Dear design office,

We sell outdoor toys through supermarkets and online. We want a radio-controlled powered foam glider for beginners from about eight years old, sold as a complete set with its handset, charger and spares. It belongs at the cheap end of the market. We expect to sell 20,000 sets a year.

The aircraft is launched by hand and lands on grass, often nose first. It must steer left and right, level itself when the child lets go, and climb away from the launch. Keep it under 70 g ready to fly and no faster than 9 m/s. Neither span nor length may exceed 550 mm, or it won't fit our carton. We'd like a gentle setting and a looping setting, changed by hand.

Our range uses 3.7 V lithium supplies. Full-throttle flight may draw a nominal 8.2 W, and one charge must give 12 minutes. What's in the box should give 40 minutes of flying per outing, with changes made at the field without tools. Charging is from any 5 V USB-A outlet, in under three hours per charge. Include spares for whatever breaks first.

The handset must suit small hands: at most 130 × 80 × 60 mm. It runs on ordinary AAA cells, which must be reachable only with a tool, and the opening must leave no small fastener loose. Control must hold at 40 m in the 2.4 GHz band.

The set must pass EN 71-1 and EN 62115. In particular, grass jammed in the drive must not overheat anything.

You can draw on the usual toy-trade suppliers: plastics, pressings, foam, die casting, wire goods, turned parts, textiles, print, electronics assembly and bought components.

Kind regards,
Product buying, outdoor toys

The designer's answer:

## What the field and the carton ask for

At the limits of 70 g and 9 m/s, a nose-first landing brings 0.070 × 9² / 2 = 2.8 J. The airframe must give and recover, so I choose expanded polypropylene (EPP) bead foam at 40 g/l.

A 480 mm wing with an 89 mm root chord has about 0.038 m² of area. At 70 g and 7 m/s it needs a lift coefficient of 0.69 N / (30 Pa × 0.038 m²) = 0.60, which a cambered section gives without flaps. The aircraft is 480 mm long, so both dimensions leave 70 mm in the carton.

## Steering with nothing that moves

| Choice | Taken | Alternative, and why it loses |
|---|---|---|
| Steering | Two motors, unequal thrust | One such motor and a rudder: 0.14 N of pull against 0.12 N of drag leaves 0.02 N to climb, and a servo and foam hinge are added |
| Motor place | Leading edge | Trailing edge: 7 g moves back 71 mm and needs about 3.8 g more nose weight |
| Foam | 40 g/l | 150 g/l: the airframe goes from 34 to 34 × 150 / 40 = 128 g |
| Wing | One piece through the body | Two halves: a joint where bending is greatest |

The motors stand 70 mm from the centre line. One at full thrust and the other stopped gives 0.14 N × 70 mm = 9.8 mN·m of yaw in flight. The wing tips curl up 24 mm, mostly in the outer 50 mm, so a skid becomes a bank and the wings level again.

The noses of the propellers lie 125 mm behind the fuselage nose, which therefore meets the ground first. The 65 mm discs clear the ground by 10.5 mm when level, and by about 3 mm when the aircraft leans 6° onto a tail tip.

## Balance and looping

I estimate the balance point at 31% of the root chord. A 9 mm steel ball in the nose does this: 3 g × 129 mm / 59 g moves it forward 6.6 mm, or 7% of the chord.

The tailplane is 220 mm wide. Its tail volume is 11,700 × 253 / (37,900 × 79) = 0.99, ample for a beginner. It is pressed into the lower of two slots, with a foam plug in the other. The upper slot raises the trailing edge by 2° for looping, and the two pieces change places by hand.

## Drives, and grass in the propeller

Each drive is a 7 × 20 mm coreless motor with the propeller directly on its 1 mm shaft.

- **In flight:** about 1 A at 22,500 rpm. At 1.07 mN·m/A this is the 1 mN·m the propeller takes, and it pulls 0.14 N. Two pull 0.28 N, leaving 0.16 N over drag: 0.16 / 0.61 gives a climb of about 15°.
- **Blocked:** 4.2 V / 1.3 Ω = 3.2 A and 3.4 mN·m. The motor plugs carry 3.6 A.
- **Both blocked:** 6.4 A, within the 9 A cell plug and the 8 A protection board.
- **Bearings:** the motor's own bushes carry the thrust: about 0.22 N when the aircraft is held still, and 0.22 × 1.3 / 1.1 = 0.26 N on a full cell.

The receiver reads each motor's current through a shunt and stops both after 0.3 s of blocking. That puts 3.2² × 1.1 × 0.3 = 3.4 J into the winding. Grass that only slows a motor is worse: just under the trip, at 70% of the standstill current, the winding takes (0.7 × 3.2)² × 1.1 = 5.5 W for as long as the throttle is open, against 1.1 W in flight. The receiver needs a further, lower trip for this, still to be worked out. The cell is plugged in with the fingers between the propellers, so the receiver then keeps both motors off until it has seen the throttle closed. The propellers turn opposite ways, so at equal power their torques cancel.

## Getting the wires in without splitting the fuselage

Each motor's plug drops through a window in its seat, which the can then covers. The leads lie in a 2.4 mm slit under the wing. The plug continues up a straight 7 mm passage into the receiver's pit. Its flange measures 5.8 mm across the diagonal, so it passes.

The 42 × 25 × 7.5 mm cell sits between four crush ribs set 23.8 mm apart. The canopy's tongue ends 0.5 mm above it. Two 1 mm beads hold the canopy, and I estimate 5 to 20 N to pull it off.

## A handset for small hands

Two bought potentiometer sticks stand 50 mm apart and swing 25° each way. The throttle stays where it is put and the steering is sprung. Domes close the shell's holes at every angle. One board carries the sticks, trim switches, power switch and radio. Three AAA cells give 4.5 V.

The door's screw has a waisted shank. It cuts through the door's ear once and then hangs there by its neck.

## Pieces and their processes

At 20,000 sets a year, moulds and contact dies are worth buying.

| Pieces | Material | Process | What it asks of the shape |
|---|---|---|---|
| Fuselage, wing, tailplane, slot plug, canopy | EPP foam | Bead-foam moulding | Draft; trailing edges about 3 mm thick so beads fill them |
| Propellers | PP | Injection moulding | Thin blades, blind bore |
| Shells, door, domes, caps, keys, slider | ABS | Injection moulding | Shell walls mostly 2 mm, draft, cored keys |
| Lamp lens | Smoked PC | Injection moulding | Flange underneath |
| Battery contacts | Phosphor bronze, nickel finish | Stamping | 0.2 mm strip, open bends |
| Three boards | FR-4 | Placed and soldered | Plain outlines |
| Board tape | PE foam | Die cutting | Flat strip |

Motors, cells, sticks, switches, connectors, screws, ball and USB lead are bought.

## Order of assembly and repair

1. Push the wing through from the left until its lug stops it centred, then fill two channels beneath it with polyolefin hot melt, which holds on EPP.
2. Press in the tailplane and plug.
3. Thread the motor leads and glue in the motors.
4. Glue in the ball, tape in the receiver and connect the motors.
5. Press on the propellers, matching their pips to dimples under the wing.
6. Fit the cell and canopy.
7. Build the handset face down: keys, board, lower shell with contacts, then caps, cells and door.

The box holds four flight cells, one of them fitted. The spares are one 65 mm propeller for each side and a 55 mm pair. With a 65 mm spare for the right side only, the first broken left propeller would leave the child with the weaker 55 mm pair.

## Check against the brief

| Target | Verdict |
|---|---|
| Span and length under 550 mm | Met: 480 and 480 mm |
| Under 70 g | To be worked out with the switch asked for below; without it 62 g by estimate, in 40 g/l foam |
| At most 9 m/s | To be tested; about 7 to 8 m/s expected |
| Steers, levels itself, climbs | To be tested |
| Nose-first landings | To be tested |
| Gentle and looping settings by hand | Exchange by hand met; the loop to be tested |
| Nominal 8.2 W at 3.7 V | Not shown: the estimate, 2.2 A × 3.7 V = 8.1 W, leaves only 1%. To be measured; above 8.2 W the receiver must limit full throttle |
| 12 minutes | To be tested; the rated capacity gives 0.5 Ah / 2.2 A = 13.6 min |
| 40 minutes per outing | To be tested likewise; four cells at 12 min give 48 min |
| Field changes without tools | No tool needed; a child's pull on the canopy is to be tested |
| USB-A charge under 3 h | Met by estimate: about 2 h at 0.28 A |
| Handset 130 × 80 × 60 mm | Met: about 114 × 67 × 50 mm |
| AAA cells behind a tool, no loose screw | Tool met; the screw's hold in the door is to be tested |
| 40 m at 2.4 GHz | To be tested; quarter-wave aerials at both ends |
| Spares | Met for the propellers: one of 65 mm for each side, and a 55 mm pair |
| EN 71-1, EN 62115, heat with a jammed drive | To be tested, once the receiver has a trip for a half-jammed motor |
| Cheap | Not costed |

The switch named last below is not in the model. Besides the missing trip for a half-jammed motor, these weak spots remain. I accept the wind and the glued motors; the foam, the spares and the switch stay open:

- The mass depends on getting 40 g/l foam. Denser foam soon breaks the 70 g limit: even without the switch, 40 × (34 + 8) / 34 = 49 g/l is the most it allows. The moulder's density range must be settled before release.
- Pitch follows power and roll follows yaw, so wind will push the aircraft about.
- The motors are glued in and not meant to be changed.
- Each side has only one 65 mm spare. If that breaks too, the child fits the 55 mm pair, which is matched but weaker; whether the aircraft still climbs on it is to be tested. If it doesn't, the box needs more 65 mm spares instead.
- A hard stop clear of the propellers is missed. Unplugging the cell is the only hard stop, and it puts a child's fingers between them. Loss of signal stops the motors after 0.5 s. Before release the aircraft needs a switch behind the wing that breaks the lead from the receiver to the cell's socket. To be worked out are a switch that carries 2.6 A on a full cell and 6.4 A for the 0.3 s of a block, its seat, a way for its leads past the wing, and what all this does to mass and balance.

design.py (build123d, millimetres) builds the pieces and their assembly, and ends with product, the parts list, where each made piece names the folder of its shop programs. Its other words: bodies: what moves as one, the first standing still; joins: how the copies of a body hold; joints: a tree, each at 0 in the pose drawn; holds_by: the pair that keeps a setting, or hand, or load; stops: copies that meet at the end of a range; cables: drawn only; order: each copy with the way it comes from, and how far; show: about six seconds of the product at work; comes_out: pulls right out; beside: lies by the product; yearly: how many are made in a year; spec: the ratings, loads, sizes and flows of such a product; turn: leaves its place by turning; drives: what moves each axis; balances: it walks, flies, swims or balances. Part 1 of 2:

FILE: design.py
"""Twin-motor foam glider with its transmitter, cells, spare propellers, charger and USB lead."""
import math
from functools import cache

from build123d import *


# Airframe: x forward from the wing's leading edge, y to the left wing, z up from the belly
ROLL = 6  # at rest it leans on the left tip of the tailplane
FULLNESS = 2.4  # of the fuselage's sections; 2 is an ellipse
BODY = [  # x, half width, belly, back
    (-337, 4, 11, 40), (-334, 7, 7, 46), (-324, 9.5, 5, 50), (-295, 11.5, 4, 52), (-268, 12, 4, 49), (-250, 12, 4, 40), (-232, 12, 4, 31),
    (-184, 13, 4, 33), (-128, 15.5, 4, 38), (-82, 18.5, 2, 47), (-36, 20.5, 1, 55), (10, 21, 0, 62), (46, 21, 0, 61), (82, 18.5, 4, 55),
    (107, 15, 9, 48), (124, 10.5, 15, 42), (133, 6, 22, 37), (136, 1.5, 27.5, 31.5)]
FIN = [  # z, leading edge, trailing edge, thickness
    (26, -224, -326, 9), (38, -239, -329, 9), (55, -255, -332, 8.5), (75, -271, -335, 8), (97, -288, -338, 7), (113, -305, -341, 6),
    (122, -321, -343, 5), (126, -335, -344, 3.5)]
WING = [  # y, leading edge, trailing edge, their heights, thickness
    (0, 1, -88, 39, 35, 10), (25, 1, -88, 39, 35, 10), (70, 1, -87, 39.5, 36, 10), (125, -1, -85, 41, 38.5, 9.5), (165, -5, -84, 43, 41, 9),
    (190, -12, -84, 45, 43, 8), (210, -21, -85, 49, 47, 7), (224, -32, -87, 54.5, 52.5, 6.5), (234, -47, -88, 59.5, 58, 5.5),
    (238, -61, -89, 62, 60.5, 5), (240, -78, -90, 63, 62, 4.5)]
TAIL = [  # as WING
    (0, -259, -321, 16, 15, 7), (20, -259, -321, 16, 15, 7), (55, -262, -319, 15.5, 15, 6.5), (80, -267, -318, 15, 14.5, 6),
    (97, -277, -318, 14.3, 14.3, 5), (106, -290, -318, 13.9, 13.9, 4.5), (110, -307, -318, 13.6, 13.6, 4)]
CAMBER, EDGE = 0.03, 3.2  # the wing's camber; trailing edges are as thick as foam fills
LOOP_NOSE, LOOP_TURN = (-261, 0, 37.5), 2  # the upper tail slot is the lower one again, with its trailing edge raised for looping
SLOT_GRIP, SLOT_DRAFT, SLOT_REACH = 0.25, 0.7, 24  # slots are tight at the centre plane and open outward; the tapered tips lead in
WING_LUG, TAIL_LUG = (-48, 15, 32, 37), (-288, 5, 10, 15)  # x, inner face, foot, root of the lugs that stop in keyways and centre wing and tailplane
LUG_L, LUG_W, LUG_PLAY = 8, 10, 0.3
GLUE_WAYS, GLUE_WAY_D = [(-35, 35), (-66, 34.5)], 4  # x, z of channels across the wing slot's floor, filled once the wing is home
AILERON_Y, AILERON_X, LINE_W, LINE_DEEP = (32, 150), (-72, -70), 1, 0.5  # moulded outlines of false ailerons
ELEVATOR_Y, ELEVATOR_X = (22, 86), (-306, -304)  # and of a false elevator
SEAT, SEAT_R = [(0, 72), (22, 35), (97, 35), (120, 56)], (38, 58)  # canopy seat: corners x, z, and the radii of the inner two
CANOPY_RIM, PANE_SUNK = 3, 0.5
FOAM_DRAFT, EPP_GRAMS_A_LITRE = 1.5, 40
RX_BAY_X, RX_BAY_W, RX_FLOOR = (18, 58), 23, 10
CELL_BAY_X, CELL_BAY_W, CELL_SHELF = (41, 84), 27, 20
RIB_X, RIB_R, RIB_GRIP = (62, 76), 2.5, 0.6  # crush ribs that wedge the cell
TONGUE_X, TONGUE_Z, TONGUE_GRIP, TONGUE_LEAD = (45, 82), 28, 0.3, 0.8  # the canopy's plug
BEAD_X, BEAD_Z, BEAD_OUT, BEAD_LAND = (48, 72), 31.5, 1, 0.6  # a bead on each flank of the plug snaps into the bay's wall; z of its shoulder
BEAD_LEAD, BEAD_HOLD, BEAD_PLAY = 35, 45, 0.2  # slopes of its lead-in and its shoulder; room in the groove
HOLLOW_X, HOLLOW_W, HOLLOW_TOP = (27, 76), 18, 48
WEIGHT_D, WEIGHT_AT = 9, (102, 0, 34.5)  # the steel ball that trims the aircraft, in a socket under the canopy's nose
PASSAGE_D, PASSAGE_END, PASSAGE_TURN, PASSAGE_L = 7, (5.5, 28), 19, 60  # a straight way for each motor's plug, from under the wing to y, z in the pit's back wall
PORT_X, PORT_Y, PORT, PASSAGE_PAST = -21, 15, (20, 8), 3  # its moulded mouth; how far the drill runs on into the pit
WIRE_X, SLIT_W, SLIT_FROM, SLIT_TOP = -18.5, 2.4, 24, 38  # lead slits under the wing
LEAD_POCKET, LEAD_POCKET_TOP = (5, 11), 42  # behind each motor
PLUG_WINDOW = (8, 5.6)  # in the floor of each motor's seat: its plug drops straight through, and the can then covers it
DIMPLE_D, DIMPLE_AT, DIMPLE_PITCH = 3, (-8, 60, 37), 6  # under the wing, as many as each blade of its propeller has pips

# Drives: coreless motor 7 x 20
MOTOR_X, MOTOR_Y, MOTOR_Z = 4, 70, 43  # middle of the can's front face
MOTOR_D, MOTOR_L, SHAFT_D, SHAFT_OUT, MOTOR_NOSE = 7, 20, 1, 5, 2.5
HUB_D, HUB_L, HUB_GAP, BLADE_Z = 4, 5.5, 1.2, 3
BORE_D, BORE_GRIP, BORE_DEEP = 1.1, 0.045, SHAFT_OUT - HUB_GAP  # three flats crush on the shaft, which bottoms
PROP_D, SMALL_PROP_D, PROP_PITCH, ROOT_ANGLE = 65, 55, 30, 30
BLADE = [(0, 3), (0.1, 3.4), (0.2, 5.6), (0.35, 8), (0.5, 9), (0.65, 9.2), (0.8, 8.2), (0.9, 6.6), (0.96, 4.8), (1, 2)]  # share of the radius, chord
BLADE_ROOT, BLADE_TIP, BLADE_EDGE, BLADE_CAMBER = 1.5, 0.8, 0.5, 0.15
PIP_D, PIP_R, PIP_PITCH, PIP_TOP, PIPS = 1.2, 9, 2.5, 4.3, {1: 1, -1: 2}  # one pip on each blade of a right propeller, two on a left
RIGHT_BLADES, LEFT_BLADES = 24, 41

# Electrics
CELL_L, CELL_W, CELL_T = 42, 25, 7.5  # lithium polymer pouch 752540 with its protection board
CELL_LEAD, MOTOR_LEAD, BATTERY_LEAD = 1.3, 1, 1  # 24, 26 and 28 AWG
RX_L, RX_W, RX_T, TAPE_L, TAPE_W, TAPE_T = 38, 22, 0.8, 34, 18, 1
RX_MOTOR_SOCKETS, RX_AERIAL = [(-15.2, -5.2), (-15.2, 5.2)], (0.5, 7.6)
PIGTAIL_PADS, PIGTAIL_HOLE, PIGTAIL_END = [(-7.3, -1.4), (-7.3, 1.4)], 1, (-15.5, 2)  # plus and minus on the board; the socket's place on the cell
AERIAL_D, AERIAL_L = 0.8, 31  # a quarter wave at 2.4 GHz
BT_PLUG, BT_FLANGE, BT_PITCH = (4.7, 2.8, 8), (5.8, 3.8, 3.5), 2  # BT2.0 cell plug
BT_SOCKET, BT_FLOOR = (5.9, 4, 9), 4.5  # wire-to-wire
BT_SIDE_SOCKET, BT_PIN, BT_PIN_HOLE = (5.9, 7.6, 4.4), 1, 1.2  # BT2.0, angled for a board
LOCK_PLUG, LOCK_FLANGE, LOCK_PITCH = (3.5, 2.8, 6.5), (4.2, 4, 2.5), 1.25  # Molex Micro-Lock Plus
LOCK_SOCKET, LOCK_FLOOR = (5.5, 4.2, 5.2), 1.2
PICO_PLUG, PICO_FLANGE, PICO_PITCH = (3.3, 2.5, 4), (4.25, 3.2, 0.6), 1.25  # Molex PicoBlade
PICO_SOCKET, PICO_FLOOR = (4.25, 3.7, 4.7), 1.5
CHARGER_L, CHARGER_W, CHARGER_T, CHARGER_Z = 23, 17, 1.2, 1.2
CHARGER_USB, CHARGER_SOCKET = (-9.6, 0), (10, 0)
MICRO_SOCKET, MICRO_SHELL, MICRO_GRIP = (5, 7.5, 2.6), (6.5, 6.85, 1.8), (16, 10.6, 7.4)  # micro-USB B
A_SHELL, A_GRIP = (12, 12, 4.5), (20, 16, 7.5)  # USB-A
RIBBON_T, RIBBON_W, STRAP_W, STRAP_T, STRAP_TAIL, STRAP_TURN, STRAP_HOLE = 1.6, 5.5, 9, 1, 42, -6, 1.5
STRAP_HOLES = [(x, y) for x in (-2.5, 2.5) for y in (-17, -26)]
HANK = [  # the flat lead as it is bundled, about the strap
    (51, -5.3), (40, -4.8), (27, -3.8), (12, -2.2), (0, -1.8), (-14, -2), (-30, -2.6), (-43, -2.4), (-48, 1.2), (-43, 4.4), (-30, 2.8), (-14, 0.4), (0, 0),
    (12, -0.1), (27, -1.2), (38, -1.8), (43, 1.8), (38, 5.6), (26, 5), (12, 2.4), (0, 1.8), (-14, 2.8), (-27, 5.6), (-36, 7), (-40, 9.8), (-36, 12.4),
    (-27, 10), (-14, 5.2), (0, 3.6), (12, 4.8), (26, 7.6), (38, 8.2), (46, 6), (50.5, 8), (48.5, 13), (38, 15), (25, 13), (12, 7.8), (0, 5.4), (-14, 8.4),
    (-28, 15), (-41, 16.5), (-53, 11), (-61, 2), (-58, -6), (-46, -8.6), (-28, -8), (-14, -6.2), (0, -5.4), (12, -9), (27, -17), (41, -22), (49, -19),
    (48, -12.5), (38, -9.4), (26, -7.4), (12, -4.6), (0, -3.6), (-12, -4)]

# Transmitter: x to the right hand, y away from the pilot, z up from its sole; the sticks stand on y = 0
PAD_RIM = [(0, 16.5), (13, 17), (27, 18.5), (40, 12), (49, -2), (55, -17), (57, -32), (53, -43), (43, -48), (32, -46), (22, -40), (11, -39), (0, -39)]
PAD_DECK = [(0, 10), (13, 11), (26, 12), (35, 8), (40, -2), (43, -12), (45, -22), (44, -30), (39, -35), (31, -34), (22, -32), (11, -31), (0, -31)]
PAD_SOLE = [(0, 11), (13, 11), (25, 11), (32, 7), (37, -4), (40, -17), (41, -29), (40, -37), (36, -40), (29, -39), (22, -36), (11, -35), (0, -35)]
SEAM_Z, DECK_Z, WALL, DRAFT = 17, 33, 2, 1
LIP_H, LIP_IN, LIP_PLAY = 1.2, 1.05, 0.2  # stepped joint of the shells
STICK_X, PIVOT_Z, STICK_SWING = 25, 29.5, 25
DOME_R, DOME_WALL, DOME_SKIRT, DOME_PLAY = 13.5, 1.2, 68, 0.5
MOUND_TOP, MOUND_HOLE, RING_R, RING_Z = 40.6, 9.3, 17, 34.5
CREASE_R, CREASE_ARC, CREASE_DEEP = 19.5, (-70, 15), 0.4  # a moulded line round the outer side of each turret
NICHE_D, NICHE_Y, NICHE_Z, NICHE_WALL = 4.5, -37.6, 24, 1.5  # the small recess between the grips
THUMB_D, THUMB_T, THUMB_TOP, NECK_D, CROWN_Z = 12, 3, 20.5, 5, 13.2  # heights above the pivot
LEVER_D, LEVER_FLAT, LEVER_TOP, SOCKET_D, SOCKET_Z, AXLE = 3, 2, 17.5, 5.4, 8, (5, 8)
LEVER_PLAY, CRUSH_R, CRUSH, CRUSH_LEAD = 0.05, 0.5, 0.1, 0.5  # crush ribs hold dome, cap and slider on their levers, either way up
GIMBAL_W, GIMBAL_H, POT = 13.2, 11.2, (3.2, 9.6, 10.5)
GIMBAL_LEGS, POT_PINS, GIMBAL_HOLE = [(x, y) for x in (-5, 5) for y in (-6.2, 6.2)], [(-8.6, y) for y in (-2.5, 0, 2.5)], 1.1
KEY_X, KEY_Y, KEY_TURN, KEY, KEY_TOP = 32.5, -24, 12, (11, 3.4), 36.5
KEY_PLAY = 0.5  # under the deck, so that no tolerance holds a switch down
SLIDER_Y, SLIDER, SLIDER_TRAVEL = -23, (8, 5.4), 2
SLIDER_PLAY, FORK_PLAY = 0.5, 0.1  # under the deck and past each end of the stroke; round the switch's lever
LENS_Y, LENS = -6, (11, 2.6)
FLANGE_T, FLANGE_OUT, PLAY = 1.2, 1.3, 0.2
TX_X, TX_Y, TX_T, TX_TOP, TX_CORNER = 38, (-30, 12.5), 1.6, 22, (12, 2)  # the board
SOUNDER_Y, GRILLE_Y, GRILLE_SLOT, GRILLE_PITCH, GRILLE_SLOTS = 6.5, 10.2, (6.5, 1.8), 3.6, 5  # the sounder hangs under the board, over a grille
TX_SOCKET, TX_AERIAL, AERIAL_RISE = (-30, -14.5), (14, -27.5), 4
TACT_W, TACT_BODY, TACT_H, TACT_BUTTON, TACT_TRAVEL, TACT_PADS = 6, 3.5, 7, 3.5, 0.25, (8, 4.5)
SWITCH, SWITCH_LEVER, SWITCH_PINS, SWITCH_LEGS = (8.6, 4.4, 4.5), (2, 1.5, 4), (-2, 0, 2), (-4.1, 4.1)  # SS-12D07
SWITCH_PIN_HOLE, SWITCH_LEG_HOLE = 0.9, 1.5
SCREW_D, SCREW_L, SCREW_HEAD, SCREW_HEAD_H = 2.2, 9.5, 4.2, 1.8  # DIN 7981 tapping screw
PILOT_D, PILOT_END, CLEAR_D, BOSS_D, WELL_D, WELL_FLOOR, POST_TOP = 1.9, 31, 2.4, 4.4, 4.8, 1.8, 20
CAPTIVE_L, CAPTIVE_NECK, CAPTIVE_PITCH, CAPTIVE_HOLE = 12, (1.5, 6.5), 0.8, 1.8  # the door's screw cuts its way through the ear once, and then hangs in it by its neck
BOARD_SCREWS = [(-8, 9), (8, 9), (-18, -23), (18, -23)]
CASE_SCREWS = [(-42, -10), (42, -10), (-40, -35), (40, -35)]
AAA_D, AAA_L, AAA_PIP, AAA_PITCH, AAA_Z = 10.3, 44.3, (3.7, 1.2), 10.8, 7.5  # IEC R03
BOX_Y, BOX_L, BOX_W, BOX_TOP, BOX_WALL, BOX_DRAFT = -13.5, 48.6, 33, 13, 1.3, 0.6  # cell compartment
DOOR_T, DOOR_LAP, EAR_X, EAR_D, EAR_T = 1.5, 1.2, 30, 7.2, 3.4
EAR_SEAT, EAR_BOSS_D, EAR_PILOT_END = 2, 5.4, 14.8
SIGN_X, SIGN, SIGN_DEEP = 15, (5, 1.2), 0.3  # plus and minus in the floor under each cell
HOOK_W, HOOK_T, HOOK_OUT = 3.6, 1.2, 2  # the door's two hooks
LEAF_T, LEAF_W, LEAF_R, LEAF_WINDOW, CLIP_TOP = 0.2, 7, 0.4, 3.2, 17  # the contacts ride on tabs of the end walls
LEAF_BACK, LEAF_FORK, LEAF_ROOT, LEAF_CREST, LEAF_TIP = 11, 14.8, 14, 6.6, (0.5, 4.4)  # heights along a contact, and its leaf's tip
LEAF_FREE = 7  # degrees by which a leaf is bent further than it sits
STOP_MINUS, STOP_PLUS = 1.9, 2.7  # ribs beside each leaf stop the cell's base, or its shoulder 0.8 behind the pip (IEC R03), this far from the end wall
STOP_W, STOP_LAND, STOP_FOOT = 1.1, 6.5, 4  # their width, and the heights between which they slope to lead the cell in
BARB_Z, BARB, EYE = 15.1, (0.4, 1.4, 0.9), (1.8, 1.2)  # a barb on the tab snaps into an eye above each leaf

PAD_LIES = (63, 114, 86)
CELLS_LIE = [(35.5, -185, -2, 1), (38, -144.5, -7, -1), (54.5, -114, -1, 1)]
CELL_LEADS_LIE = [[(69, -175), (81, -177), (91, -185)], [(69, -149), (82, -140.5), (92, -136), (101, -137)], [(83, -114), (94, -124), (108, -127), (118, -121)]]
CELL_PLUGS_LIE = [(110.5, -204, -45), (114, -150, -52), (134, -115, 0)]
SPARES_LIE, LARGE_SPARES_LIE = [(60, -79.5, -5), (69, -67, 8)], [(69, -48.5, 1), (69, -67, 19)]  # the last lies on the small left one
CHARGER_LIES, HANK_LIES = (72, -235.5, -7), (-14, -226, 0)

UP = (Align.CENTER, Align.CENTER, Align.MIN)
DOWN = (Align.CENTER, Align.CENTER, Align.MAX)
lying = lambda x, y, turn, z=0: Location((x, y, z), (0, 0, turn))
tan = lambda degrees: math.tan(math.radians(degrees))
sin = lambda degrees: math.sin(math.radians(degrees))
cos = lambda degrees: math.cos(math.radians(degrees))


def eased(rows, count):
    """Rows at even steps, on curves that pass through the given ones and never overshoot them."""
    steps = [math.hypot(b[0] - a[0], max(abs(v - u) for u, v in zip(a[1:], b[1:]))) for a, b in zip(rows, rows[1:])]
    rates = [[(v - u) / h for u, v in zip(a, b)] for a, b, h in zip(rows, rows[1:], steps)]
    slopes = [rates[0], *([2 * p * q / (p + q) if p * q > 0 else 0 for p, q in zip(a, b)] for a, b in zip(rates, rates[1:])), rates[-1]]
    out = []
    for i in range(count):
        s, k = i * sum(steps) / (count - 1), 0
        while k < len(steps) - 1 and s > steps[k]:
            s, k = s - steps[k], k + 1
        t, h = s / steps[k], steps[k]
        out.append([(1 + 2 * t) * (1 - t) ** 2 * a + t * (1 - t) ** 2 * h * p + t * t * (3 - 2 * t) * b + t * t * (t - 1) * h * q
                    for a, b, p, q in zip(rows[k], rows[k + 1], slopes[k], slopes[k + 1])])
    return out


def both_sides(half):
    return [[-r[0], *r[1:]] for r in half[:0:-1]] + half


def drafted(length, width, radius, at, height, draft):
    """A block with round corners that stands on `at`; a positive draft narrows it toward its far end."""
    less = abs(height) * tan(draft)
    with BuildPart(mode=Mode.PRIVATE) as block:
        for z, d in ((0, 0), (height, less)):
            with BuildSketch(Plane.XY.offset(at[2] + z)):
                with Locations(at[:2]):
                    RectangleRounded(length - 2 * d, width - 2 * d, radius - d) if radius else Rectangle(length - 2 * d, width - 2 * d)
        loft(ruled=True)
    return block.part


def peg(diameter, at, height, draft):
    """A round boss or core pin that stands on `at`; a positive draft narrows it toward its far end."""
    return Solid.make_cone(diameter / 2, diameter / 2 - abs(height) * tan(draft), abs(height), Plane(at, z_dir=(0, 0, math.copysign(1, height))))


# ---------------------------------------------------------------- airframe

def oval(x, half, low, high):
    """A section of the fuselage, in two halves that meet at the mould seam."""
    power = lambda v: math.copysign(abs(v) ** (2 / FULLNESS), v) if abs(v) > 1e-9 else 0
    side = lambda s: Edge.make_spline(
        [Vector(x, s * half * power(cos(a)), (low + high) / 2 + (high - low) / 2 * power(sin(a))) for a in range(-90, 91, 30)],
        [Vector(0, s * 0.6 * half, 0.02 * half), Vector(0, -s * 0.6 * half, 0.02 * half)], parameters=list(range(7)), scale=False)
    return Wire([side(1), side(-1)])


def aerofoil(y, nose, tail, nose_z, tail_z, thick, camber=0.0, grow=0.0, edge=EDGE):
    """A four-digit NACA section with a blunt trailing edge, `grow` larger all round."""
    def point(k):
        s = 1 - cos(15 * k)
        half = 5 * (0.2969 * s ** 0.5 - 0.126 * s - 0.3516 * s ** 2 + 0.2843 * s ** 3 - 0.1036 * s ** 4) * (thick - 0.3 * edge) + edge / 2 * s
        line = nose_z + (tail_z - nose_z) * s + 4 * camber * (nose - tail) * s * (1 - s)
        return Vector(nose + grow + (tail - nose - 2 * grow) * s, y, line + math.copysign(half + grow * (k != 0), k))
    points = [point(k) for k in range(-6, 7)]
    return Wire([Edge.make_spline(points, parameters=list(range(13))), Edge.make_line(points[-1], points[0])])


def wing_rows():
    return both_sides(eased(WING, 26))


def tail_rows():
    return both_sides(eased(TAIL, 16))


@cache
def body_skin(sunk=0.0):
    rows = [r for r in eased(BODY, 50) if not sunk or -30 < r[0] < 128]
    return Solid.make_loft([oval(x, half - sunk, low + sunk, high - sunk) for x, half, low, high in rows])


@cache
def fin_skin():
    return Solid.make_loft([aerofoil(-z, nose, tail, 0, 0, thick).rotate(Axis.X, -90) for z, nose, tail, thick in eased(FIN, 16)])


@cache
def wing_skin():
    """Where the tips curl up, the trailing edge keeps its thickness square to the skin."""
    rows = wing_rows()
    slopes = [(b[4] - a[4]) / (b[0] - a[0]) for a, b in zip([rows[0], *rows], [*rows[1:], rows[-1]])]
    return Solid.make_loft([aerofoil(*r, CAMBER, edge=EDGE * math.hypot(1, slope)) for r, slope in zip(rows, slopes)])


@cache
def tail_skin():
    return Solid.make_loft([aerofoil(*r) for r in tail_rows()])


def slot(section, camber=0.0, middle=-SLOT_GRIP, draft=SLOT_DRAFT):
    """A section run across the fuselage, with draft from the centre plane."""
    return Solid.make_loft([aerofoil(y, *section, camber, middle + abs(y) * tan(draft)) for y in (-SLOT_REACH, 0, SLOT_REACH)], ruled=True)


LOOPING = Location(LOOP_NOSE, (0, LOOP_TURN, 0)) * Location((-TAIL[0][1], 0, -TAIL[0][3]))  # from the lower tail slot to the upper


def lug(x, face, foot, root):
    """The stop under the left root of the wing or the tailplane."""
    return drafted(LUG_L, LUG_W, 1, (x, face + LUG_W / 2, root), foot - root, FOAM_DRAFT)


def keyway(x, face, foot, root):
    """The lug's way in the floor of a slot; it opens to the left and ends in a shoulder."""
    height = root - foot + LUG_PLAY
    return Plane((x, face, root - height / 2), (1, 0, 0), (0, 1, 0)) * drafted(LUG_L + 2 * LUG_PLAY, height, 0, (0, 0, 0), SLOT_REACH - face, -SLOT_DRAFT)


def slots():
    """All that the two halves of the mould core across the fuselage."""
    glue_ways = [Solid.make_loft([Wire.make_circle(GLUE_WAY_D / 2 + abs(y) * tan(SLOT_DRAFT), Plane((x, y, z), (0, 0, 1), (0, 1, 0))) for y in (-SLOT_REACH, 0, SLOT_REACH)], ruled=True)
                 for x, z in GLUE_WAYS]
    ports = [Plane((PORT_X, s * PORT_Y, PASSAGE_END[1]), (1, 0, 0), (0, s, 0)) * drafted(*PORT, 3, (0, 0, 0), SLOT_REACH - PORT_Y, -FOAM_DRAFT) for s in (-1, 1)]
    tail = [slot(TAIL[0][1:]), keyway(*TAIL_LUG)]
    return [slot(WING[0][1:], CAMBER), keyway(*WING_LUG), *glue_ways, *ports, *tail, *(LOOPING * cutter for cutter in tail)]


def above_seat(lift=0.0, top=80, reach=SLOT_REACH + 2):
    """All that lies above the canopy seat, or `lift` inside it."""
    with BuildPart(mode=Mode.PRIVATE) as room:
        with BuildSketch(Plane.XZ) as profile:
            Polygon(*SEAT, (SEAT[-1][0] + 2, top + lift), (SEAT[0][0] - 2, top + lift), align=None)
            for corner, radius in zip(SEAT[1:], SEAT_R):
                fillet(profile.vertices().sort_by_distance(corner)[0], radius)
            if lift:
                offset(amount=-lift, kind=Kind.INTERSECTION)
        extrude(amount=reach, both=True)
    return room.part


def pocket(span, width, floor, top, draft=-FOAM_DRAFT, radius=2):
    return drafted(span[1] - span[0], width, radius, (sum(span) / 2, 0, floor), top - floor, draft)


def beads(play=0.0):
    """The canopy's two catches; with play, their grooves, whose shoulders bear on them."""
    flank = CELL_BAY_W / 2 + (BEAD_Z - CELL_SHELF) * tan(FOAM_DRAFT) + TONGUE_GRIP
    out, root = BEAD_OUT + play, -1
    shoulder = lambda y: (flank + y, BEAD_Z + (BEAD_OUT - y) * tan(90 - BEAD_HOLD))
    lead = lambda y: (flank + y, BEAD_Z - BEAD_LAND - 2 * play - (out - y) / tan(BEAD_LEAD))
    with BuildPart(mode=Mode.PRIVATE) as pair:
        with BuildSketch(Plane.YZ.offset(sum(BEAD_X) / 2)):
            Polygon((flank + root, lead(-TONGUE_GRIP)[1]), lead(-TONGUE_GRIP), lead(out), shoulder(out), shoulder(root), align=None)
            mirror(about=Plane.YZ)
        extrude(amount=(BEAD_X[1] - BEAD_X[0]) / 2 + 3 * play, both=True)
    return pair.solids()


def weight_socket(top=SEAT[-1][1]):
    """A drafted hole with a round floor, in which the trim weight lies."""
    radius, height = WEIGHT_D / 2, top - WEIGHT_AT[2]
    with BuildPart(mode=Mode.PRIVATE) as hole:
        with BuildSketch(Plane.XZ):
            with BuildLine():
                CenterArc((0, 0), radius, -90, 90)
                Polyline((radius, 0), (radius + height * tan(FOAM_DRAFT), height), (0, height), (0, -radius))
            make_face()
        revolve(axis=Axis.Z)
    return hole.part.moved(Location(WEIGHT_AT))


def bay(top=56):
    """The receiver's pit and the cell's shelf under the canopy."""
    with BuildPart(mode=Mode.PRIVATE) as room:
        add(pocket(CELL_BAY_X, CELL_BAY_W, CELL_SHELF, top, radius=1))
        for x in RIB_X:
            for s in (-1, 1):
                add(peg(2 * RIB_R, (x, s * (CELL_W / 2 - RIB_GRIP + RIB_R), CELL_SHELF), CELL_T - 0.5, FOAM_DRAFT), mode=Mode.SUBTRACT)
        add(pocket(RX_BAY_X, RX_BAY_W, RX_FLOOR, top, -1))
        add(beads(BEAD_PLAY))
    return room.part


PASSAGES = [Plane((RX_BAY_X[0], s * PASSAGE_END[0], PASSAGE_END[1]), (0, 0, 1), (cos(PASSAGE_TURN), -s * sin(PASSAGE_TURN), 0)) for s in (-1, 1)]  # right, left; z points into the pit


def make_fuselage():
    with BuildPart() as fuselage:
        add(body_skin())
        add(fin_skin())
        for cutter in (*slots(), above_seat(), bay(), weight_socket()):
            add(cutter, mode=Mode.SUBTRACT)
        for passage in PASSAGES:
            add(Solid.make_cylinder(PASSAGE_D / 2, PASSAGE_L + PASSAGE_PAST, passage.offset(-PASSAGE_L)), mode=Mode.SUBTRACT)
    return fuselage.part


def flap_lines(skin, span, hinge, aft, base):
    """The ribs of the mould that press the outline of a false flap into the top of each side."""
    with BuildPart(mode=Mode.PRIVATE) as ribs:
        with BuildSketch(Plane.XY.offset(base)):
            (y0, y1), (x0, x1) = span, hinge
            Polygon((aft, y0), (x0, y0), (x1, y1), (aft, y1), (aft, y1 - LINE_W), (x1 - LINE_W, y1 - LINE_W), (x0 - LINE_W, y0 + LINE_W), (aft, y0 + LINE_W), align=None)
            mirror(about=Plane.XZ)
        extrude(amount=12)
        add(skin.moved(Location((0, 0, -LINE_DEEP))), mode=Mode.SUBTRACT)
    return [rib for rib in ribs.solids() if rib.bounding_box().max.Z > base + 11]


@cache
def aileron_lines():
    return flap_lines(wing_skin(), AILERON_Y, AILERON_X, WING[0][2] + 6, WING[2][4])


def lead_ways():
    """The slit under each wing, the pocket behind its motor, and the window for the plug."""
    with BuildPart(mode=Mode.PRIVATE) as ways:
        for s in (-1, 1):
            add(drafted(SLIT_W, MOTOR_Y - SLIT_FROM, 1, (WIRE_X, s * (MOTOR_Y + SLIT_FROM) / 2, SLIT_TOP), -6, -FOAM_DRAFT))
            add(drafted(*LEAD_POCKET, 1, (WIRE_X + 0.2, s * MOTOR_Y, LEAD_POCKET_TOP), -11, -FOAM_DRAFT))
            add(drafted(*PLUG_WINDOW, 0.5, (WIRE_X + PLUG_WINDOW[0] / 2, s * MOTOR_Y, LEAD_POCKET_TOP), -11, -FOAM_DRAFT))
    return ways.solids()


def dimples():
    x, y, z = DIMPLE_AT
    return [peg(DIMPLE_D, (x, -hand * (y - k * DIMPLE_PITCH), z), -4, -10) for hand, count in PIPS.items() for k in range(count)]


def motor_seats(beyond=2):
    return [Solid.make_cylinder(MOTOR_D / 2, MOTOR_L + beyond, Plane((MOTOR_X - MOTOR_L, s * MOTOR_Y, MOTOR_Z), (0, 1, 0), (1, 0, 0))) for s in (-1, 1)]


def wing_blank():
    """The wing without its motor seats."""
    with BuildPart(mode=Mode.PRIVATE) as blank:
        add(wing_skin())
        add(lug(*WING_LUG))
        for cutters in (aileron_lines(), lead_ways(), dimples()):
            add(list(cutters), mode=Mode.SUBTRACT)
    return blank.part


def make_wing():
    with BuildPart() as wing:
        add(wing_blank())
        add(motor_seats(), mode=Mode.SUBTRACT)
    return wing.part


def make_tailplane():
    with BuildPart() as tailplane:
        add(tail_skin())
        add(lug(*TAIL_LUG))
        add(flap_lines(tail_skin(), ELEVATOR_Y, ELEVATOR_X, TAIL[0][2] + 6, TAIL[2][4]), mode=Mode.SUBTRACT)
    return tailplane.part


def make_slot_plug():
    """It has the tailplane's section, and fills whichever slot is free."""
    with BuildPart() as plug:
        add(LOOPING * slot(TAIL[0][1:], middle=0.15, draft=-SLOT_DRAFT))
        add(body_skin(), mode=Mode.INTERSECT)
    return plug.part


def canopy_outside():
    with BuildPart(mode=Mode.PRIVATE) as outside:
        add(body_skin())
        add(above_seat(), mode=Mode.INTERSECT)
        add(above_seat(CANOPY_RIM, 78) - body_skin(PANE_SUNK), mode=Mode.SUBTRACT)
    return outside.part


def canopy_tongue():
    width = CELL_BAY_W + 2 * ((TONGUE_Z - CELL_SHELF) * tan(FOAM_DRAFT) + TONGUE_GRIP)
    with BuildPart(mode=Mode.PRIVATE) as tongue:
        add(pocket(TONGUE_X, width, TONGUE_Z, SEAT[1][1] + 2, radius=3))
        chamfer(tongue.faces().sort_by(Axis.Z)[0].edges(), TONGUE_LEAD)
        add(beads())
    return tongue.part


def canopy_hollow():
    return pocket(HOLLOW_X, HOLLOW_W, HOLLOW_TOP, TONGUE_Z - 1, radius=4)


def make_canopy():
    """Its beads spread the bay's walls by 1.3 mm a side on the way in and out."""
    with BuildPart() as canopy:
        add(canopy_outside())
        add(canopy_tongue())
        add(canopy_hollow(), mode=Mode.SUBTRACT)
    return canopy.part


def make_trim_weight():
    with BuildPart() as ball:
        Sphere(WEIGHT_D / 2)
    return ball.part


# ---------------------------------------------------------------- drives

def blade_rows(diameter):
    """Along both blades: x, half the width seen from ahead, the rise of the edge at +y, thickness."""
    rows = []
    for r, chord in both_sides(eased([(f * diameter / 2, c * diameter / PROP_D) for f, c in BLADE], 14)):
        angle = math.copysign(min(ROOT_ANGLE, math.degrees(math.atan2(PROP_PITCH, 2 * math.pi * abs(r)))), r) if r else 0
        rows.append((r, chord / 2 * cos(angle), chord / 2 * sin(angle), BLADE_TIP + (BLADE_ROOT - BLADE_TIP) * (1 - abs(2 * r / diameter)) ** 2))
    return rows


def blade_section(x, half, rise, thick):
    skin = lambda s: [Vector(x, -half, BLADE_Z - rise + s * BLADE_EDGE / 2), Vector(x, 0, BLADE_Z + s * thick / 2 + BLADE_CAMBER * min(half / 4, 1)), Vector(x, half, BLADE_Z + rise + s * BLADE_EDGE / 2)]
    back, face = skin(1), skin(-1)
    return Wire([Edge.make_spline(back, parameters=[0, 1, 2]), Edge.make_line(back[2], face[2]), Edge.make_spline(face[::-1], parameters=[0, 1, 2]), Edge.make_line(face[0], back[0])])


def propeller(diameter, hand):
    """It pulls toward +z; hand 1 turns anticlockwise seen from ahead."""
    with BuildPart() as prop:
        with BuildSketch(Plane.XZ):
            r = HUB_D / 2
            Polygon((BORE_D / 2 + 0.3, 0), (r - BLADE_Z * tan(DRAFT), 0), (r, BLADE_Z), (r - 0.05, HUB_L - 0.4), (r - 0.45, HUB_L), (0, HUB_L),
                    (0, 0.5), (BORE_D / 2 - 0.2, 0.5), align=None)
        revolve(axis=Axis.Z)
        with BuildSketch():
            Circle(BORE_D / 2)
            RegularPolygon(SHAFT_D / 2 - BORE_GRIP, 3, major_radius=False, mode=Mode.INTERSECT)
        extrude(amount=BORE_DEEP, mode=Mode.SUBTRACT)
        blades = Solid.make_loft([blade_section(x, half, hand * rise, thick) for x, half, rise, thick in blade_rows(diameter)])
        add(blades - Solid.make_cylinder(HUB_D / 2 - 0.3, HUB_L))
        add([peg(PIP_D, (s * (PIP_R + k * PIP_PITCH), 0, BLADE_Z), PIP_TOP - BLADE_Z, 10) for s in (-1, 1) for k in range(PIPS[hand])])
    return prop.part


def make_right_propeller():
    return propeller(PROP_D, 1)


def make_left_propeller():
    return propeller(PROP_D, -1)


def make_small_right_propeller():
    return propeller(SMALL_PROP_D, 1)


def make_small_left_propeller():
    return propeller(SMALL_PROP_D, -1)


def make_motor_can():
    with BuildPart() as can:
        Cylinder(MOTOR_D / 2, MOTOR_L, align=DOWN)
        fillet(can.edges().group_by(Axis.Z)[-1], 0.4)
        Cylinder(MOTOR_NOSE / 2, 0.5, align=UP)  # front bush
        with Locations((0, 0, -MOTOR_L)):
            Cylinder(MOTOR_D / 2 - 0.5, 0.8, mode=Mode.SUBTRACT)  # the brush cap lies inside the rim
        with Locations((0, 0, 0.5)):
            Cylinder(SHAFT_D / 2 + 0.03, MOTOR_L - 2.45, align=DOWN, mode=Mode.SUBTRACT)
    return can.part


def make_motor_shaft():
    with BuildPart() as shaft:
        with Locations((0, 0, SHAFT_OUT)):
            Cylinder(SHAFT_D / 2, SHAFT_OUT + MOTOR_L - 3, align=DOWN)
        chamfer(shaft.edges().group_by(Axis.Z)[-1], 0.1)
    return shaft.part


# ---------------------------------------------------------------- boards, cells and connectors

def make_receiver_board():
    with BuildPart() as board:
        with BuildSketch():
            RectangleRounded(RX_L, RX_W, 2)
            with Locations(RX_AERIAL):
                Circle(AERIAL_D / 2 + 0.05, mode=Mode.SUBTRACT)
            with Locations(*PIGTAIL_PADS):
                Circle(PIGTAIL_HOLE / 2, mode=Mode.SUBTRACT)
        extrude(amount=RX_T)
    return board.part


def make_board_tape():
    with BuildPart() as tape:
        with BuildSketch():
            RectangleRounded(TAPE_L, TAPE_W, 2)
        extrude(amount=TAPE_T)
    return tape.part


def make_receiver_aerial():
    with BuildPart() as aerial:
        Cylinder(AERIAL_D / 2, AERIAL_L + RX_T, align=UP)
    return aerial.part


def make_cell():
    with BuildPart() as cell:
        Box(CELL_L, CELL_W, CELL_T, align=UP)
        fillet(cell.edges().filter_by(Axis.X), 2.5)
        fillet(cell.faces().filter_by(Axis.X).edges(), 1.2)
    return cell.part


def socket(size, plug, floor):
    """A socket with its keyway, open toward +z; the row of pins runs along x."""
    with BuildPart() as header:
        Box(*size, align=UP)
        with Locations((0, 0, floor)):
            Box(plug[0] - 0.03, plug[1] - 0.03, size[2], align=UP, mode=Mode.SUBTRACT)
            with Locations((0, size[1] / 2)):
                Box(plug[0] / 3 + 0.1, 2, size[2], align=UP, mode=Mode.SUBTRACT)
    return header.part


def plug(size, flange, pitch):
    """A two-pole housing with its key at +y; it goes in toward -z. A cell's plus is at -x."""
    with BuildPart() as housing:
        Box(*size, align=UP)
        with Locations((0, size[1] / 2, 0.5)):
            Box(size[0] / 3, 0.7, size[2] - 0.5, align=UP)
        chamfer(housing.faces().sort_by(Axis.Z)[0].edges(), 0.3)
        with Locations((0, 0, size[2])):
            Box(*flange, align=DOWN)
        with Locations((-pitch / 2, 0, size[2]), (pitch / 2, 0, size[2])):
            Box(0.75 * pitch, 0.75 * pitch, 0.5, align=DOWN, mode=Mode.SUBTRACT)
    return housing.part


def make_cell_socket():
    return socket(BT_SOCKET, BT_PLUG, BT_FLOOR)


def make_cell_plug():
    return plug(BT_PLUG, BT_FLANGE, BT_PITCH)


def make_motor_socket():
    return socket(LOCK_SOCKET, LOCK_PLUG, LOCK_FLOOR)


def make_motor_plug():
    return plug(LOCK_PLUG, LOCK_FLANGE, LOCK_PITCH)


def make_small_socket():
    return socket(PICO_SOCKET, PICO_PLUG, PICO_FLOOR)


def make_small_plug():
    return plug(PICO_PLUG, PICO_FLANGE, PICO_PITCH)


def make_charger_board():
    with BuildPart() as board:
        with BuildSketch():
            RectangleRounded(CHARGER_L, CHARGER_W, 0.5)
            with Locations(CHARGER_SOCKET):
                with GridLocations(0, BT_PITCH, 1, 2):
                    Circle(BT_PIN_HOLE / 2, mode=Mode.SUBTRACT)
        extrude(amount=CHARGER_T)
    return board.part


def make_charger_socket():
    """Side-entry cell socket; its pins stand on the origin and its mouth faces +x."""
    width, length, height = BT_SIDE_SOCKET
    with BuildPart() as header:
        with Locations((length / 2 - 1.35, 0)):
            Box(length, width, height, align=UP)
        with Locations((length - 1.35, 0, height / 2)):
            Box(10, BT_PLUG[0] + 0.04, BT_PLUG[1] + 0.04, mode=Mode.SUBTRACT)
            Box(8, BT_PLUG[0] / 3 + 0.1, height, align=UP, mode=Mode.SUBTRACT)
        with GridLocations(0, BT_PITCH, 1, 2):
            Cylinder(BT_PIN / 2, CHARGER_T + CHARGER_Z, align=DOWN)
    return header.part


def make_usb_socket():
    length, width, height = MICRO_SOCKET
    with BuildPart() as shell:
        Box(length, width, height, align=UP)
        fillet(shell.edges().filter_by(Axis.X), 0.4)
        with Locations((-0.8, 0, height / 2)):
            Box(length, MICRO_SHELL[1] + 0.04, MICRO_SHELL[2] - 0.03, mode=Mode.SUBTRACT)
    return shell.part


def usb_shell(size):
    """A plug's metal shell; it stands out of its grip toward +x."""
    with BuildPart() as shell:
        with Locations((size[0] / 2, 0)):
            Box(*size)
        fillet(shell.edges().filter_by(Axis.X), 0.4)
        with Locations((size[0], 0, size[2] / 5)):
            Box(1.5 * size[0], size[1] - 0.8, size[2] * 0.4, mode=Mode.SUBTRACT)
    return shell.part


def make_micro_shell():
    return usb_shell(MICRO_SHELL)


def make_usb_a_shell():
    with BuildPart() as shell:
        add(usb_shell(A_SHELL))
        with Locations((5.8, -2.8, A_SHELL[2] / 2), (5.8, 2.8, A_SHELL[2] / 2)):
            Box(2, 2.5, 2, mode=Mode.SUBTRACT)  # latch windows
    return shell.part


CHARGER = lying(*CHARGER_LIES, CHARGER_Z)
LEAD = lying(*HANK_LIES)
MICRO_END = LEAD.inverse() * CHARGER * Location((CHARGER_USB[0] + MICRO_SOCKET[0] / 2 - 0.8 - MICRO_SHELL[0], CHARGER_USB[1], CHARGER_T + MICRO_SOCKET[2] / 2))
A_END = lying(-44, 4, 172, STRAP_T + RIBBON_W + A_GRIP[2] / 2 - 0.3)
STRANDS = 7
WAIST = STRANDS * (RIBBON_T + 0.2)


def usb_grip(size, tail):
    """A moulded grip that ends on x = 0 and tapers to the flat lead."""
    with BuildPart(mode=Mode.PRIVATE) as grip:
        for x, width, height in ((0, *size[1:]), (-size[0], *size[1:]), (-size[0] - tail, RIBBON_W + 1, size[2] - 2.5)):
            with BuildSketch(Plane.YZ.offset(x)):
                RectangleRounded(width, height, 2)
        loft(ruled=True)
    return grip.part


def make_usb_lead():
    line = Edge.make_spline([Vector(x, y) for x, y in HANK])
    steps = [k / 220 for k in range(221)]
    left, right = ([line @ t + (line % t).cross(Vector(0, 0, s * RIBBON_T / 2)) for t in steps] for s in (1, -1))
    with BuildPart() as lead:
        with BuildSketch(Plane.XY.offset(STRAP_T)):
            with BuildLine():
                for k in range(0, 220, 20):
                    Spline(left[k:k + 21])
                    Spline(right[k:k + 21])
                Line(left[0], right[0])
                Line(left[-1], right[-1])
            make_face()
        extrude(amount=RIBBON_W)
        add(usb_grip(MICRO_GRIP, 7).moved(MICRO_END))
        add(usb_grip(A_GRIP, 18).moved(A_END))
    return lead.part


def make_lead_strap():
    with BuildPart() as strap:
        with BuildSketch(Plane.YZ):
            with Locations((0, STRAP_T + RIBBON_W / 2)):
                RectangleRounded(WAIST + 2 + 2 * STRAP_T, RIBBON_W + 2 * STRAP_T, 1.5)
                Rectangle(WAIST + 2, RIBBON_W, mode=Mode.SUBTRACT)
        extrude(amount=STRAP_W / 2, both=True)
        with BuildSketch():
            with Locations(Location((0, 0, 0), (0, 0, STRAP_TURN))):
                with Locations((0, -STRAP_TAIL / 2 - 4)):
                    SlotOverall(STRAP_TAIL, STRAP_W - 0.4, rotation=90)
                with Locations(*STRAP_HOLES):
                    Circle(STRAP_HOLE / 2, mode=Mode.SUBTRACT)
        extrude(amount=STRAP_T)
    return strap.part


# ---------------------------------------------------------------- transmitter

def all_round(half):
    return [Vector(x, y) for x, y in half + [(-x, y) for x, y in half[-2:0:-1]]]


def rim_points(inset=0.0):
    points = all_round(PAD_RIM)
    return [p + (points[(k + 1) % len(points)] - points[k - 1]).cross(Vector(0, 0, inset)) / (points[(k + 1) % len(points)] - points[k - 1]).length for k, p in enumerate(points)]


def outline(points, z):
    """A closed curve in a left and a right half."""
    half = [Vector(p.X, p.Y, z) for p in points[:len(PAD_RIM)]]
    side = lambda s: Edge.make_spline([Vector(s * p.X, p.Y, z) for p in half], [Vector(s * half[1].X, 0, 0), Vector(-s * half[-2].X, 0, 0)], parameters=list(range(len(half))), scale=False)
    return Wire([side(1), side(-1)])


@cache
def pillow(top, inset=0.0):
    """The outside of the top or bottom shell; with an inset, a room inside it that runs on past the seam."""
    flat, rise = (PAD_DECK, DECK_Z - SEAM_Z - inset) if top else (PAD_SOLE, inset - SEAM_Z)
    wires = []
    for a in range(-10 * bool(inset), 81, 10):
        up = sin(a) / sin(80)
        inward = 0.92 * (1 - cos(max(a, 0))) / (1 - cos(80)) + 0.08 * up
        wires.append(outline([p + (q - p) * inward for p, q in zip(rim_points(inset), all_round(flat))], SEAM_Z + rise * up))
    return Solid.make_loft(wires)


def lip(inset, height):
    return Solid.make_loft([outline(rim_points(inset + d), SEAM_Z + z) for d, z in ((-0.05, -0.5), (0.05, height))], ruled=True)


def mound(inset=0.0):
    """The turret round a stick: a ring and a part of a sphere; with an inset, the room inside it."""
    sphere, ring, level = DOME_R + DOME_PLAY + 1.5 - inset, RING_R - inset * 0.9, RING_Z - inset
    on = lambda z: (math.sqrt(sphere ** 2 - (z - PIVOT_Z) ** 2), z)
    top, foot = (MOUND_TOP, SEAM_Z + 1) if not inset else (min(MOUND_TOP - 0.3, PIVOT_Z + math.sqrt(sphere ** 2 - MOUND_HOLE ** 2)), SEAM_Z + 2)
    with BuildPart(mode=Mode.PRIVATE) as turret:
        with BuildSketch(Plane.XZ):
            with BuildLine():
                ThreePointArc(on(level), on((level + top) / 2), on(top))
                if inset:
                    Polyline(on(top), (0, top), (0, foot), (ring + 0.3, foot), (ring, level), on(level))
                else:
                    Polyline(on(top), (0, top), (0, foot), (ring + 0.3, foot), (ring, level))
                    ThreePointArc((ring, level), (ring - 0.8, level + 0.6), (ring - 1.6, level))
                    Line((ring - 1.6, level), on(level))
            make_face()
        revolve(axis=Axis.Z)
    return [turret.part.moved(Location((s * STICK_X, 0, 0), (0, 0, -90))) for s in (-1, 1)]


def niche(grow=0.0):
    return peg(NICHE_D + 2 * grow, (0, NICHE_Y, NICHE_Z - grow), DECK_Z - NICHE_Z + grow, -DRAFT)


def top_room(inset):
    with BuildPart(mode=Mode.PRIVATE) as room:
        add(pillow(True, inset))
        add(mound(inset * 1.5 / WALL))
        add(niche(inset * NICHE_WALL / WALL), mode=Mode.SUBTRACT)
    return room.part


def creases():
    start, end = CREASE_ARC
    with BuildPart(mode=Mode.PRIVATE) as ribs:
        with BuildSketch(Plane.XY.offset(NICHE_Z)):
            with BuildLine():
                arc = CenterArc((STICK_X, 0), CREASE_R, start, end - start)
            SlotArc(arc, LINE_W)
            mirror(about=Plane.YZ)
        extrude(amount=DECK_Z - NICHE_Z + 1)
        add(pillow(True).moved(Location((0, 0, -CREASE_DEEP))), mode=Mode.SUBTRACT)
    return ribs.solids()


KEYS = [Location((s * KEY_X, KEY_Y, 0)) for s in (-1, 1)]
KEY_TOPS = [lying(s * KEY_X, KEY_Y, s * KEY_TURN) for s in (-1, 1)]


def top_windows():
    with BuildPart(mode=Mode.PRIVATE) as windows:
        with BuildSketch(Plane.XY.offset(DECK_Z - WALL - 0.5)):
            with Locations(*KEY_TOPS):
                SlotOverall(KEY[0] + 2 * PLAY, KEY[1] + 2 * PLAY)
            with Locations((0, SLIDER_Y)):
                RectangleRounded(SLIDER[0] + SLIDER_TRAVEL + 2 * SLIDER_PLAY, SLIDER[1] + 3 * PLAY, 1)
            with Locations((0, LENS_Y)):
                SlotOverall(LENS[0] + 2 * PLAY, LENS[1] + 2 * PLAY, rotation=90)
        extrude(amount=WALL + 1)
        with Locations((-STICK_X, 0, MOUND_TOP - 2), (STICK_X, 0, MOUND_TOP - 2)):
            Cylinder(MOUND_HOLE, 3, align=UP)
    return windows.solids()


def make_top_shell():
    with BuildPart() as shell:
        add(pillow(True))
        add([*creases(), niche()], mode=Mode.SUBTRACT)
        add(mound())
        add(top_room(WALL), mode=Mode.SUBTRACT)
        add(lip(LIP_IN - LIP_PLAY, LIP_H + LIP_PLAY), mode=Mode.SUBTRACT)
        for places, foot in ((BOARD_SCREWS, TX_TOP), (CASE_SCREWS, POST_TOP)):
            for x, y in places:
                add(peg(BOSS_D, (x, y, foot), DECK_Z - WALL + 0.3 - foot, -0.6))
                add(peg(PILOT_D, (x, y, foot), PILOT_END - foot, 0.55), mode=Mode.SUBTRACT)
                add(peg(PILOT_D + 0.6, (x, y, foot), 0.4, 45), mode=Mode.SUBTRACT)
        add(top_windows(), mode=Mode.SUBTRACT)
    return shell.part


CELL_ROWS, CELL_WAYS = [BOX_Y + k * AAA_PITCH for k in (1, 0, -1)], (1, -1, 1)  # y, and the end at which the plus lies
CONTACTS = [(1, CELL_ROWS[0], 1), (-1, BOX_Y + AAA_PITCH / 2, 2), (1, BOX_Y - AAA_PITCH / 2, 2), (-1, CELL_ROWS[2], 1)]  # end, y, leaves
TABS = [lying(end * BOX_L / 2, y, 90 + 90 * end) for end, y, _ in CONTACTS]
HOOKS_Y = [BOX_Y - AAA_PITCH / 2, BOX_Y + AAA_PITCH / 2]
HOOK_ROOT = -BOX_L / 2 - BOX_WALL - 0.3


def door_outline(grow):
    with BuildSketch(mode=Mode.PRIVATE) as plan:
        with Locations((0, BOX_Y)):
            RectangleRounded(BOX_L + 0.4 + 2 * grow, BOX_W + 2 * DOOR_LAP + 2 * grow, 0.5)
    return plan.sketch


def door_ear(grow, height):
    with BuildPart(mode=Mode.PRIVATE) as ear:
        with BuildSketch():
            with Locations((EAR_X, BOX_Y)):
                Circle(EAR_D / 2 + grow)
                Rectangle(EAR_X - BOX_L / 2 + 1, EAR_D + 2 * grow, align=(Align.MAX, Align.CENTER))
        extrude(amount=height, taper=DRAFT)
    return ear.part


def box_outside():
    """The cell compartment, the door's frame and the boss for its screw, as they stand inside the bottom shell."""
    with BuildPart(mode=Mode.PRIVATE) as box:
        add(drafted(BOX_L + 2 * BOX_WALL, BOX_W + 2 * BOX_WALL, 1.5, (0, BOX_Y, BOX_TOP + BOX_WALL), 1 - BOX_TOP - BOX_WALL, -BOX_DRAFT))
        add(drafted(BOX_L + 2, BOX_W + 2 * DOOR_LAP + 2 * BOX_WALL, 1, (0, BOX_Y, 1), DOOR_T + BOX_WALL - 1, DRAFT))
        add(door_ear(BOX_WALL, EAR_T + BOX_WALL - 1).moved(Location((0, 0, 1))))
        add(peg(EAR_BOSS_D, (EAR_X, BOX_Y, EAR_T), EAR_PILOT_END + BOX_WALL - EAR_T, DRAFT))
    return box.part


def hook_notches():
    with BuildPart(mode=Mode.PRIVATE) as notches:
        with Locations(*[(HOOK_ROOT, y) for y in HOOKS_Y]):
            Box(3, HOOK_W + 2 * PLAY, WALL + HOOK_T + 0.6, align=(Align.MIN, Align.CENTER, Align.MIN))
    return notches.solids()


LEAVES = [(lying(end * BOX_L / 2, y, 90 + 90 * end), end == plus) for y, plus in zip(CELL_ROWS, CELL_WAYS) for end in (-1, 1)]  # place on the end wall, and whether it meets a pip


def cell_stop(out):
    """A rib on an end wall that takes a cell's knock before its leaf is overbent; about the wall's inner face."""
    with BuildPart(mode=Mode.PRIVATE) as rib:
        for z, reach in ((BOX_TOP, out), (STOP_LAND, out), (STOP_FOOT, 0)):
            less = (BOX_TOP - z) * tan(BOX_DRAFT)
            with BuildSketch(Plane.XY.offset(z)):
                with Locations((-BOX_WALL / 2, 0)):
                    Rectangle(BOX_WALL / 2 + reach - less, STOP_W - 2 * less, align=(Align.MIN, Align.CENTER))
        loft(ruled=True)
    return rib.part

def box_inside():
    """All that opens to the outside of the bottom shell under the door."""
    with BuildPart(mode=Mode.PRIVATE) as box:
        add(drafted(BOX_L, BOX_W, 0.4, (0, BOX_Y, BOX_TOP), -BOX_TOP, -BOX_DRAFT))
        for y in HOOKS_Y:  # ribs between the cells
            add(drafted(BOX_L - 4 * LEAF_WINDOW, 1.2, 0, (0, y, BOX_TOP), -3, DRAFT), mode=Mode.SUBTRACT)
        add([place * Location((0, s * (LEAF_W / 2 + PLAY + STOP_W / 2))) * cell_stop(STOP_PLUS if pip else STOP_MINUS) for place, pip in LEAVES for s in (-1, 1)], mode=Mode.SUBTRACT)
        extrude(door_outline(0), amount=DOOR_T)
        add(door_ear(0, EAR_T))
        thread = EAR_SEAT + CAPTIVE_NECK[1]
        add(peg(CLEAR_D + 0.2, (EAR_X, BOX_Y, EAR_T), thread - EAR_T - 0.3, 0.55))  # the screw's thread backs out into this room
        add(peg(CLEAR_D, (EAR_X, BOX_Y, thread - 0.3), 0.3, 45))
        add(peg(PILOT_D, (EAR_X, BOX_Y, thread - 0.3), EAR_PILOT_END - thread + 0.3, 0.55))
        add(hook_notches())
        with BuildSketch(Plane.XY.offset(BOX_TOP)):
            for y, plus in zip(CELL_ROWS, CELL_WAYS):
                with Locations((-SIGN_X, y), (SIGN_X, y)):
                    Rectangle(*SIGN)
                with Locations((plus * SIGN_X, y)):
                    Rectangle(*SIGN, rotation=90)
        extrude(amount=SIGN_DEEP)
    return box.part


def contact_windows():
    with BuildPart(mode=Mode.PRIVATE) as windows:
        with Locations(*[place * Location((LEAF_WINDOW / 2, 0, BOX_TOP)) for place, _ in LEAVES]):
            Box(LEAF_WINDOW, LEAF_W + 2 * PLAY, BOX_WALL + 0.5, align=UP)
    return windows.solids()


def contact_tab(leaves):
    """The end wall carried on above the compartment, with its barbs; about the wall's inner face."""
    out, width, height = BARB
    with BuildPart(mode=Mode.PRIVATE) as tab:
        with Locations((-BOX_WALL / 2, 0, CLIP_TOP)):
            Box(BOX_WALL, LEAF_W + (leaves - 1) * AAA_PITCH, CLIP_TOP - BOX_TOP - BOX_WALL, align=DOWN)
        for k in range(leaves):
            with BuildSketch(Plane.XZ.offset((k - (leaves - 1) / 2) * AAA_PITCH)):
                Polygon((0, BARB_Z), (out, BARB_Z), (out, BARB_Z + 0.3), (0, BARB_Z + height), align=None)
            extrude(amount=width / 2, both=True)
    return tab.part


def wells(grow=0.0):
    return [peg(WELL_D + 2 * grow, (x, y, POST_TOP - WELL_FLOOR + grow), WELL_FLOOR - POST_TOP - grow - 1, -0.6) for x, y in CASE_SCREWS]


def make_bottom_shell():
    with BuildPart() as shell:
        add(pillow(False))
        add(lip(LIP_IN, LIP_H))
        posts = lambda height: [peg(WELL_D + 2 * BOX_WALL, (x, y, POST_TOP), -height, -0.6) for x, y in CASE_SCREWS]
        add(pillow(False, WALL).cut(*posts(POST_TOP)), mode=Mode.SUBTRACT)
        add(posts(POST_TOP - SEAM_Z))
        add(box_outside())
        add(box_inside(), mode=Mode.SUBTRACT)
        add(contact_windows(), mode=Mode.SUBTRACT)
        add([place * contact_tab(leaves) for place, (*_, leaves) in zip(TABS, CONTACTS)])
        add(wells(), mode=Mode.SUBTRACT)
        with Locations(*[(x, y, POST_TOP) for x, y in CASE_SCREWS]):
            Cylinder(CLEAR_D / 2, 2 * WELL_FLOOR, align=DOWN, mode=Mode.SUBTRACT)
        with BuildSketch():
            with Locations((0, GRILLE_Y)):
                with GridLocations(GRILLE_PITCH, 0, GRILLE_SLOTS, 1):
                    SlotOverall(*GRILLE_SLOT, rotation=90)
        extrude(amount=SEAM_Z / 2, mode=Mode.SUBTRACT)
    return shell.part


def make_battery_door():
    with BuildPart() as door:
        extrude(door_outline(-PLAY), amount=DOOR_T)
        add(door_ear(-PLAY, EAR_T))
        for y in HOOKS_Y:
            with BuildSketch(Plane.XZ.offset(-y)):
                root, low = HOOK_ROOT + PLAY + 0.1, WALL + PLAY
                Polygon((root, 0), (root + 3.2, 0), (root + 3.2, DOOR_T), (root + 1.6, low + HOOK_T), (root - HOOK_OUT, low + HOOK_T), (root - HOOK_OUT, low + 0.4),
                        (root - HOOK_OUT + 0.4, low), (root, low), align=None)
            extrude(amount=HOOK_W / 2, both=True)
        with Locations((EAR_X, BOX_Y)):
            Cylinder(WELL_D / 2 - 0.1, EAR_SEAT, align=UP, mode=Mode.SUBTRACT)
            Cylinder(CAPTIVE_HOLE / 2, EAR_T, align=UP, mode=Mode.SUBTRACT)
        add(peg(CLEAR_D, (EAR_X, BOX_Y, EAR_SEAT), 0.4, 45), mode=Mode.SUBTRACT)
        with Locations((BOX_L / 2 - 8, BOX_Y)):
            with GridLocations(2.4, 0, 4, 1):
                Box(1.2, 12, 0.4, align=UP, mode=Mode.SUBTRACT)  # thumb grip
    return door.part


def leaf_line():
    """The middle of a contact's strip: x from the compartment's end wall toward the cell, and z."""
    back, over, crest = -BOX_WALL - LEAF_T / 2, CLIP_TOP + LEAF_R + LEAF_T / 2, (BOX_L - AAA_L) / 2 - LEAF_T / 2 + 0.06
    return [(back, LEAF_BACK), (back, over), (LEAF_T / 2, over), (LEAF_T / 2, LEAF_ROOT), (crest, LEAF_CREST), LEAF_TIP]


def contact(leaves):
    """A clip that straddles the end wall, with one spring leaf for each cell: 1.3 N on the shortest cell, 2.5 N and 460 MPa on the longest. Beyond that its tip bears on the wall, and the cell on the ribs beside it."""
    with BuildPart() as clip:
        with BuildSketch(Plane.XZ):
            with BuildLine():
                FilletPolyline(*leaf_line(), radius=LEAF_R + LEAF_T / 2)
            trace(line_width=LEAF_T)
        extrude(amount=(LEAF_W + (leaves - 1) * AAA_PITCH) / 2, both=True)
        if leaves == 2:
            with Locations((-BOX_WALL / 2, 0, LEAF_FORK)):
                Box(5, AAA_PITCH - LEAF_W, LEAF_ROOT, align=(Align.MIN, Align.CENTER, Align.MAX), mode=Mode.SUBTRACT)
        with Locations((0, 0, BARB_Z + BARB[2] / 2)):
            with GridLocations(0, AAA_PITCH, 1, leaves):
                Box(1, *EYE, mode=Mode.SUBTRACT)
    return clip.part


def make_end_contact():
    return contact(1)


def make_bridge_contact():
    return contact(2)


def make_aaa_cell():
    with BuildPart() as cell:
        Cylinder(AAA_D / 2, AAA_L - AAA_PIP[1], align=UP)
        chamfer(cell.edges().filter_by(GeomType.CIRCLE), 0.4)
        Cylinder(AAA_PIP[0] / 2, AAA_L, align=UP)
    return cell.part


def pan_screw(*shank):
    """A cross-recessed pan head on a shank that is given from its tip up."""
    with BuildPart() as screw:
        with BuildSketch(Plane.XZ):
            Polygon(*shank, (SCREW_HEAD / 2, 0), (SCREW_HEAD / 2, 1.1), (SCREW_HEAD / 3, SCREW_HEAD_H), (0, SCREW_HEAD_H), align=None)
        revolve(axis=Axis.Z)
        with Locations((0, 0, SCREW_HEAD_H)):
            for turn in (0, 90):
                Box(2.2, 0.5, 1, rotation=(0, 0, turn), align=DOWN, mode=Mode.SUBTRACT)
    return screw.part


def make_screw():
    return pan_screw((0, -SCREW_L), (0.2, -SCREW_L), (SCREW_D / 2, 0.8 * SCREW_D - SCREW_L), (SCREW_D / 2, 0))


def make_door_screw():
    neck, length = CAPTIVE_NECK
    return pan_screw((0, -CAPTIVE_L), (neck / 2, -CAPTIVE_L), (SCREW_D / 2, CAPTIVE_PITCH - CAPTIVE_L), (SCREW_D / 2, -length), (neck / 2, -length), (neck / 2, 0))


def lever_flats(grow=0.0):
    """The flatted end of a stick's lever, which keys the dome and the cap."""
    with BuildPart(mode=Mode.PRIVATE) as end:
        with BuildSketch(Plane.XY.offset(SOCKET_Z)):
            Circle(LEVER_D / 2 + grow)
            Rectangle(LEVER_FLAT + 2 * grow, 2 * LEVER_D, mode=Mode.INTERSECT)
        extrude(amount=LEVER_TOP - SOCKET_Z)
    return end.part
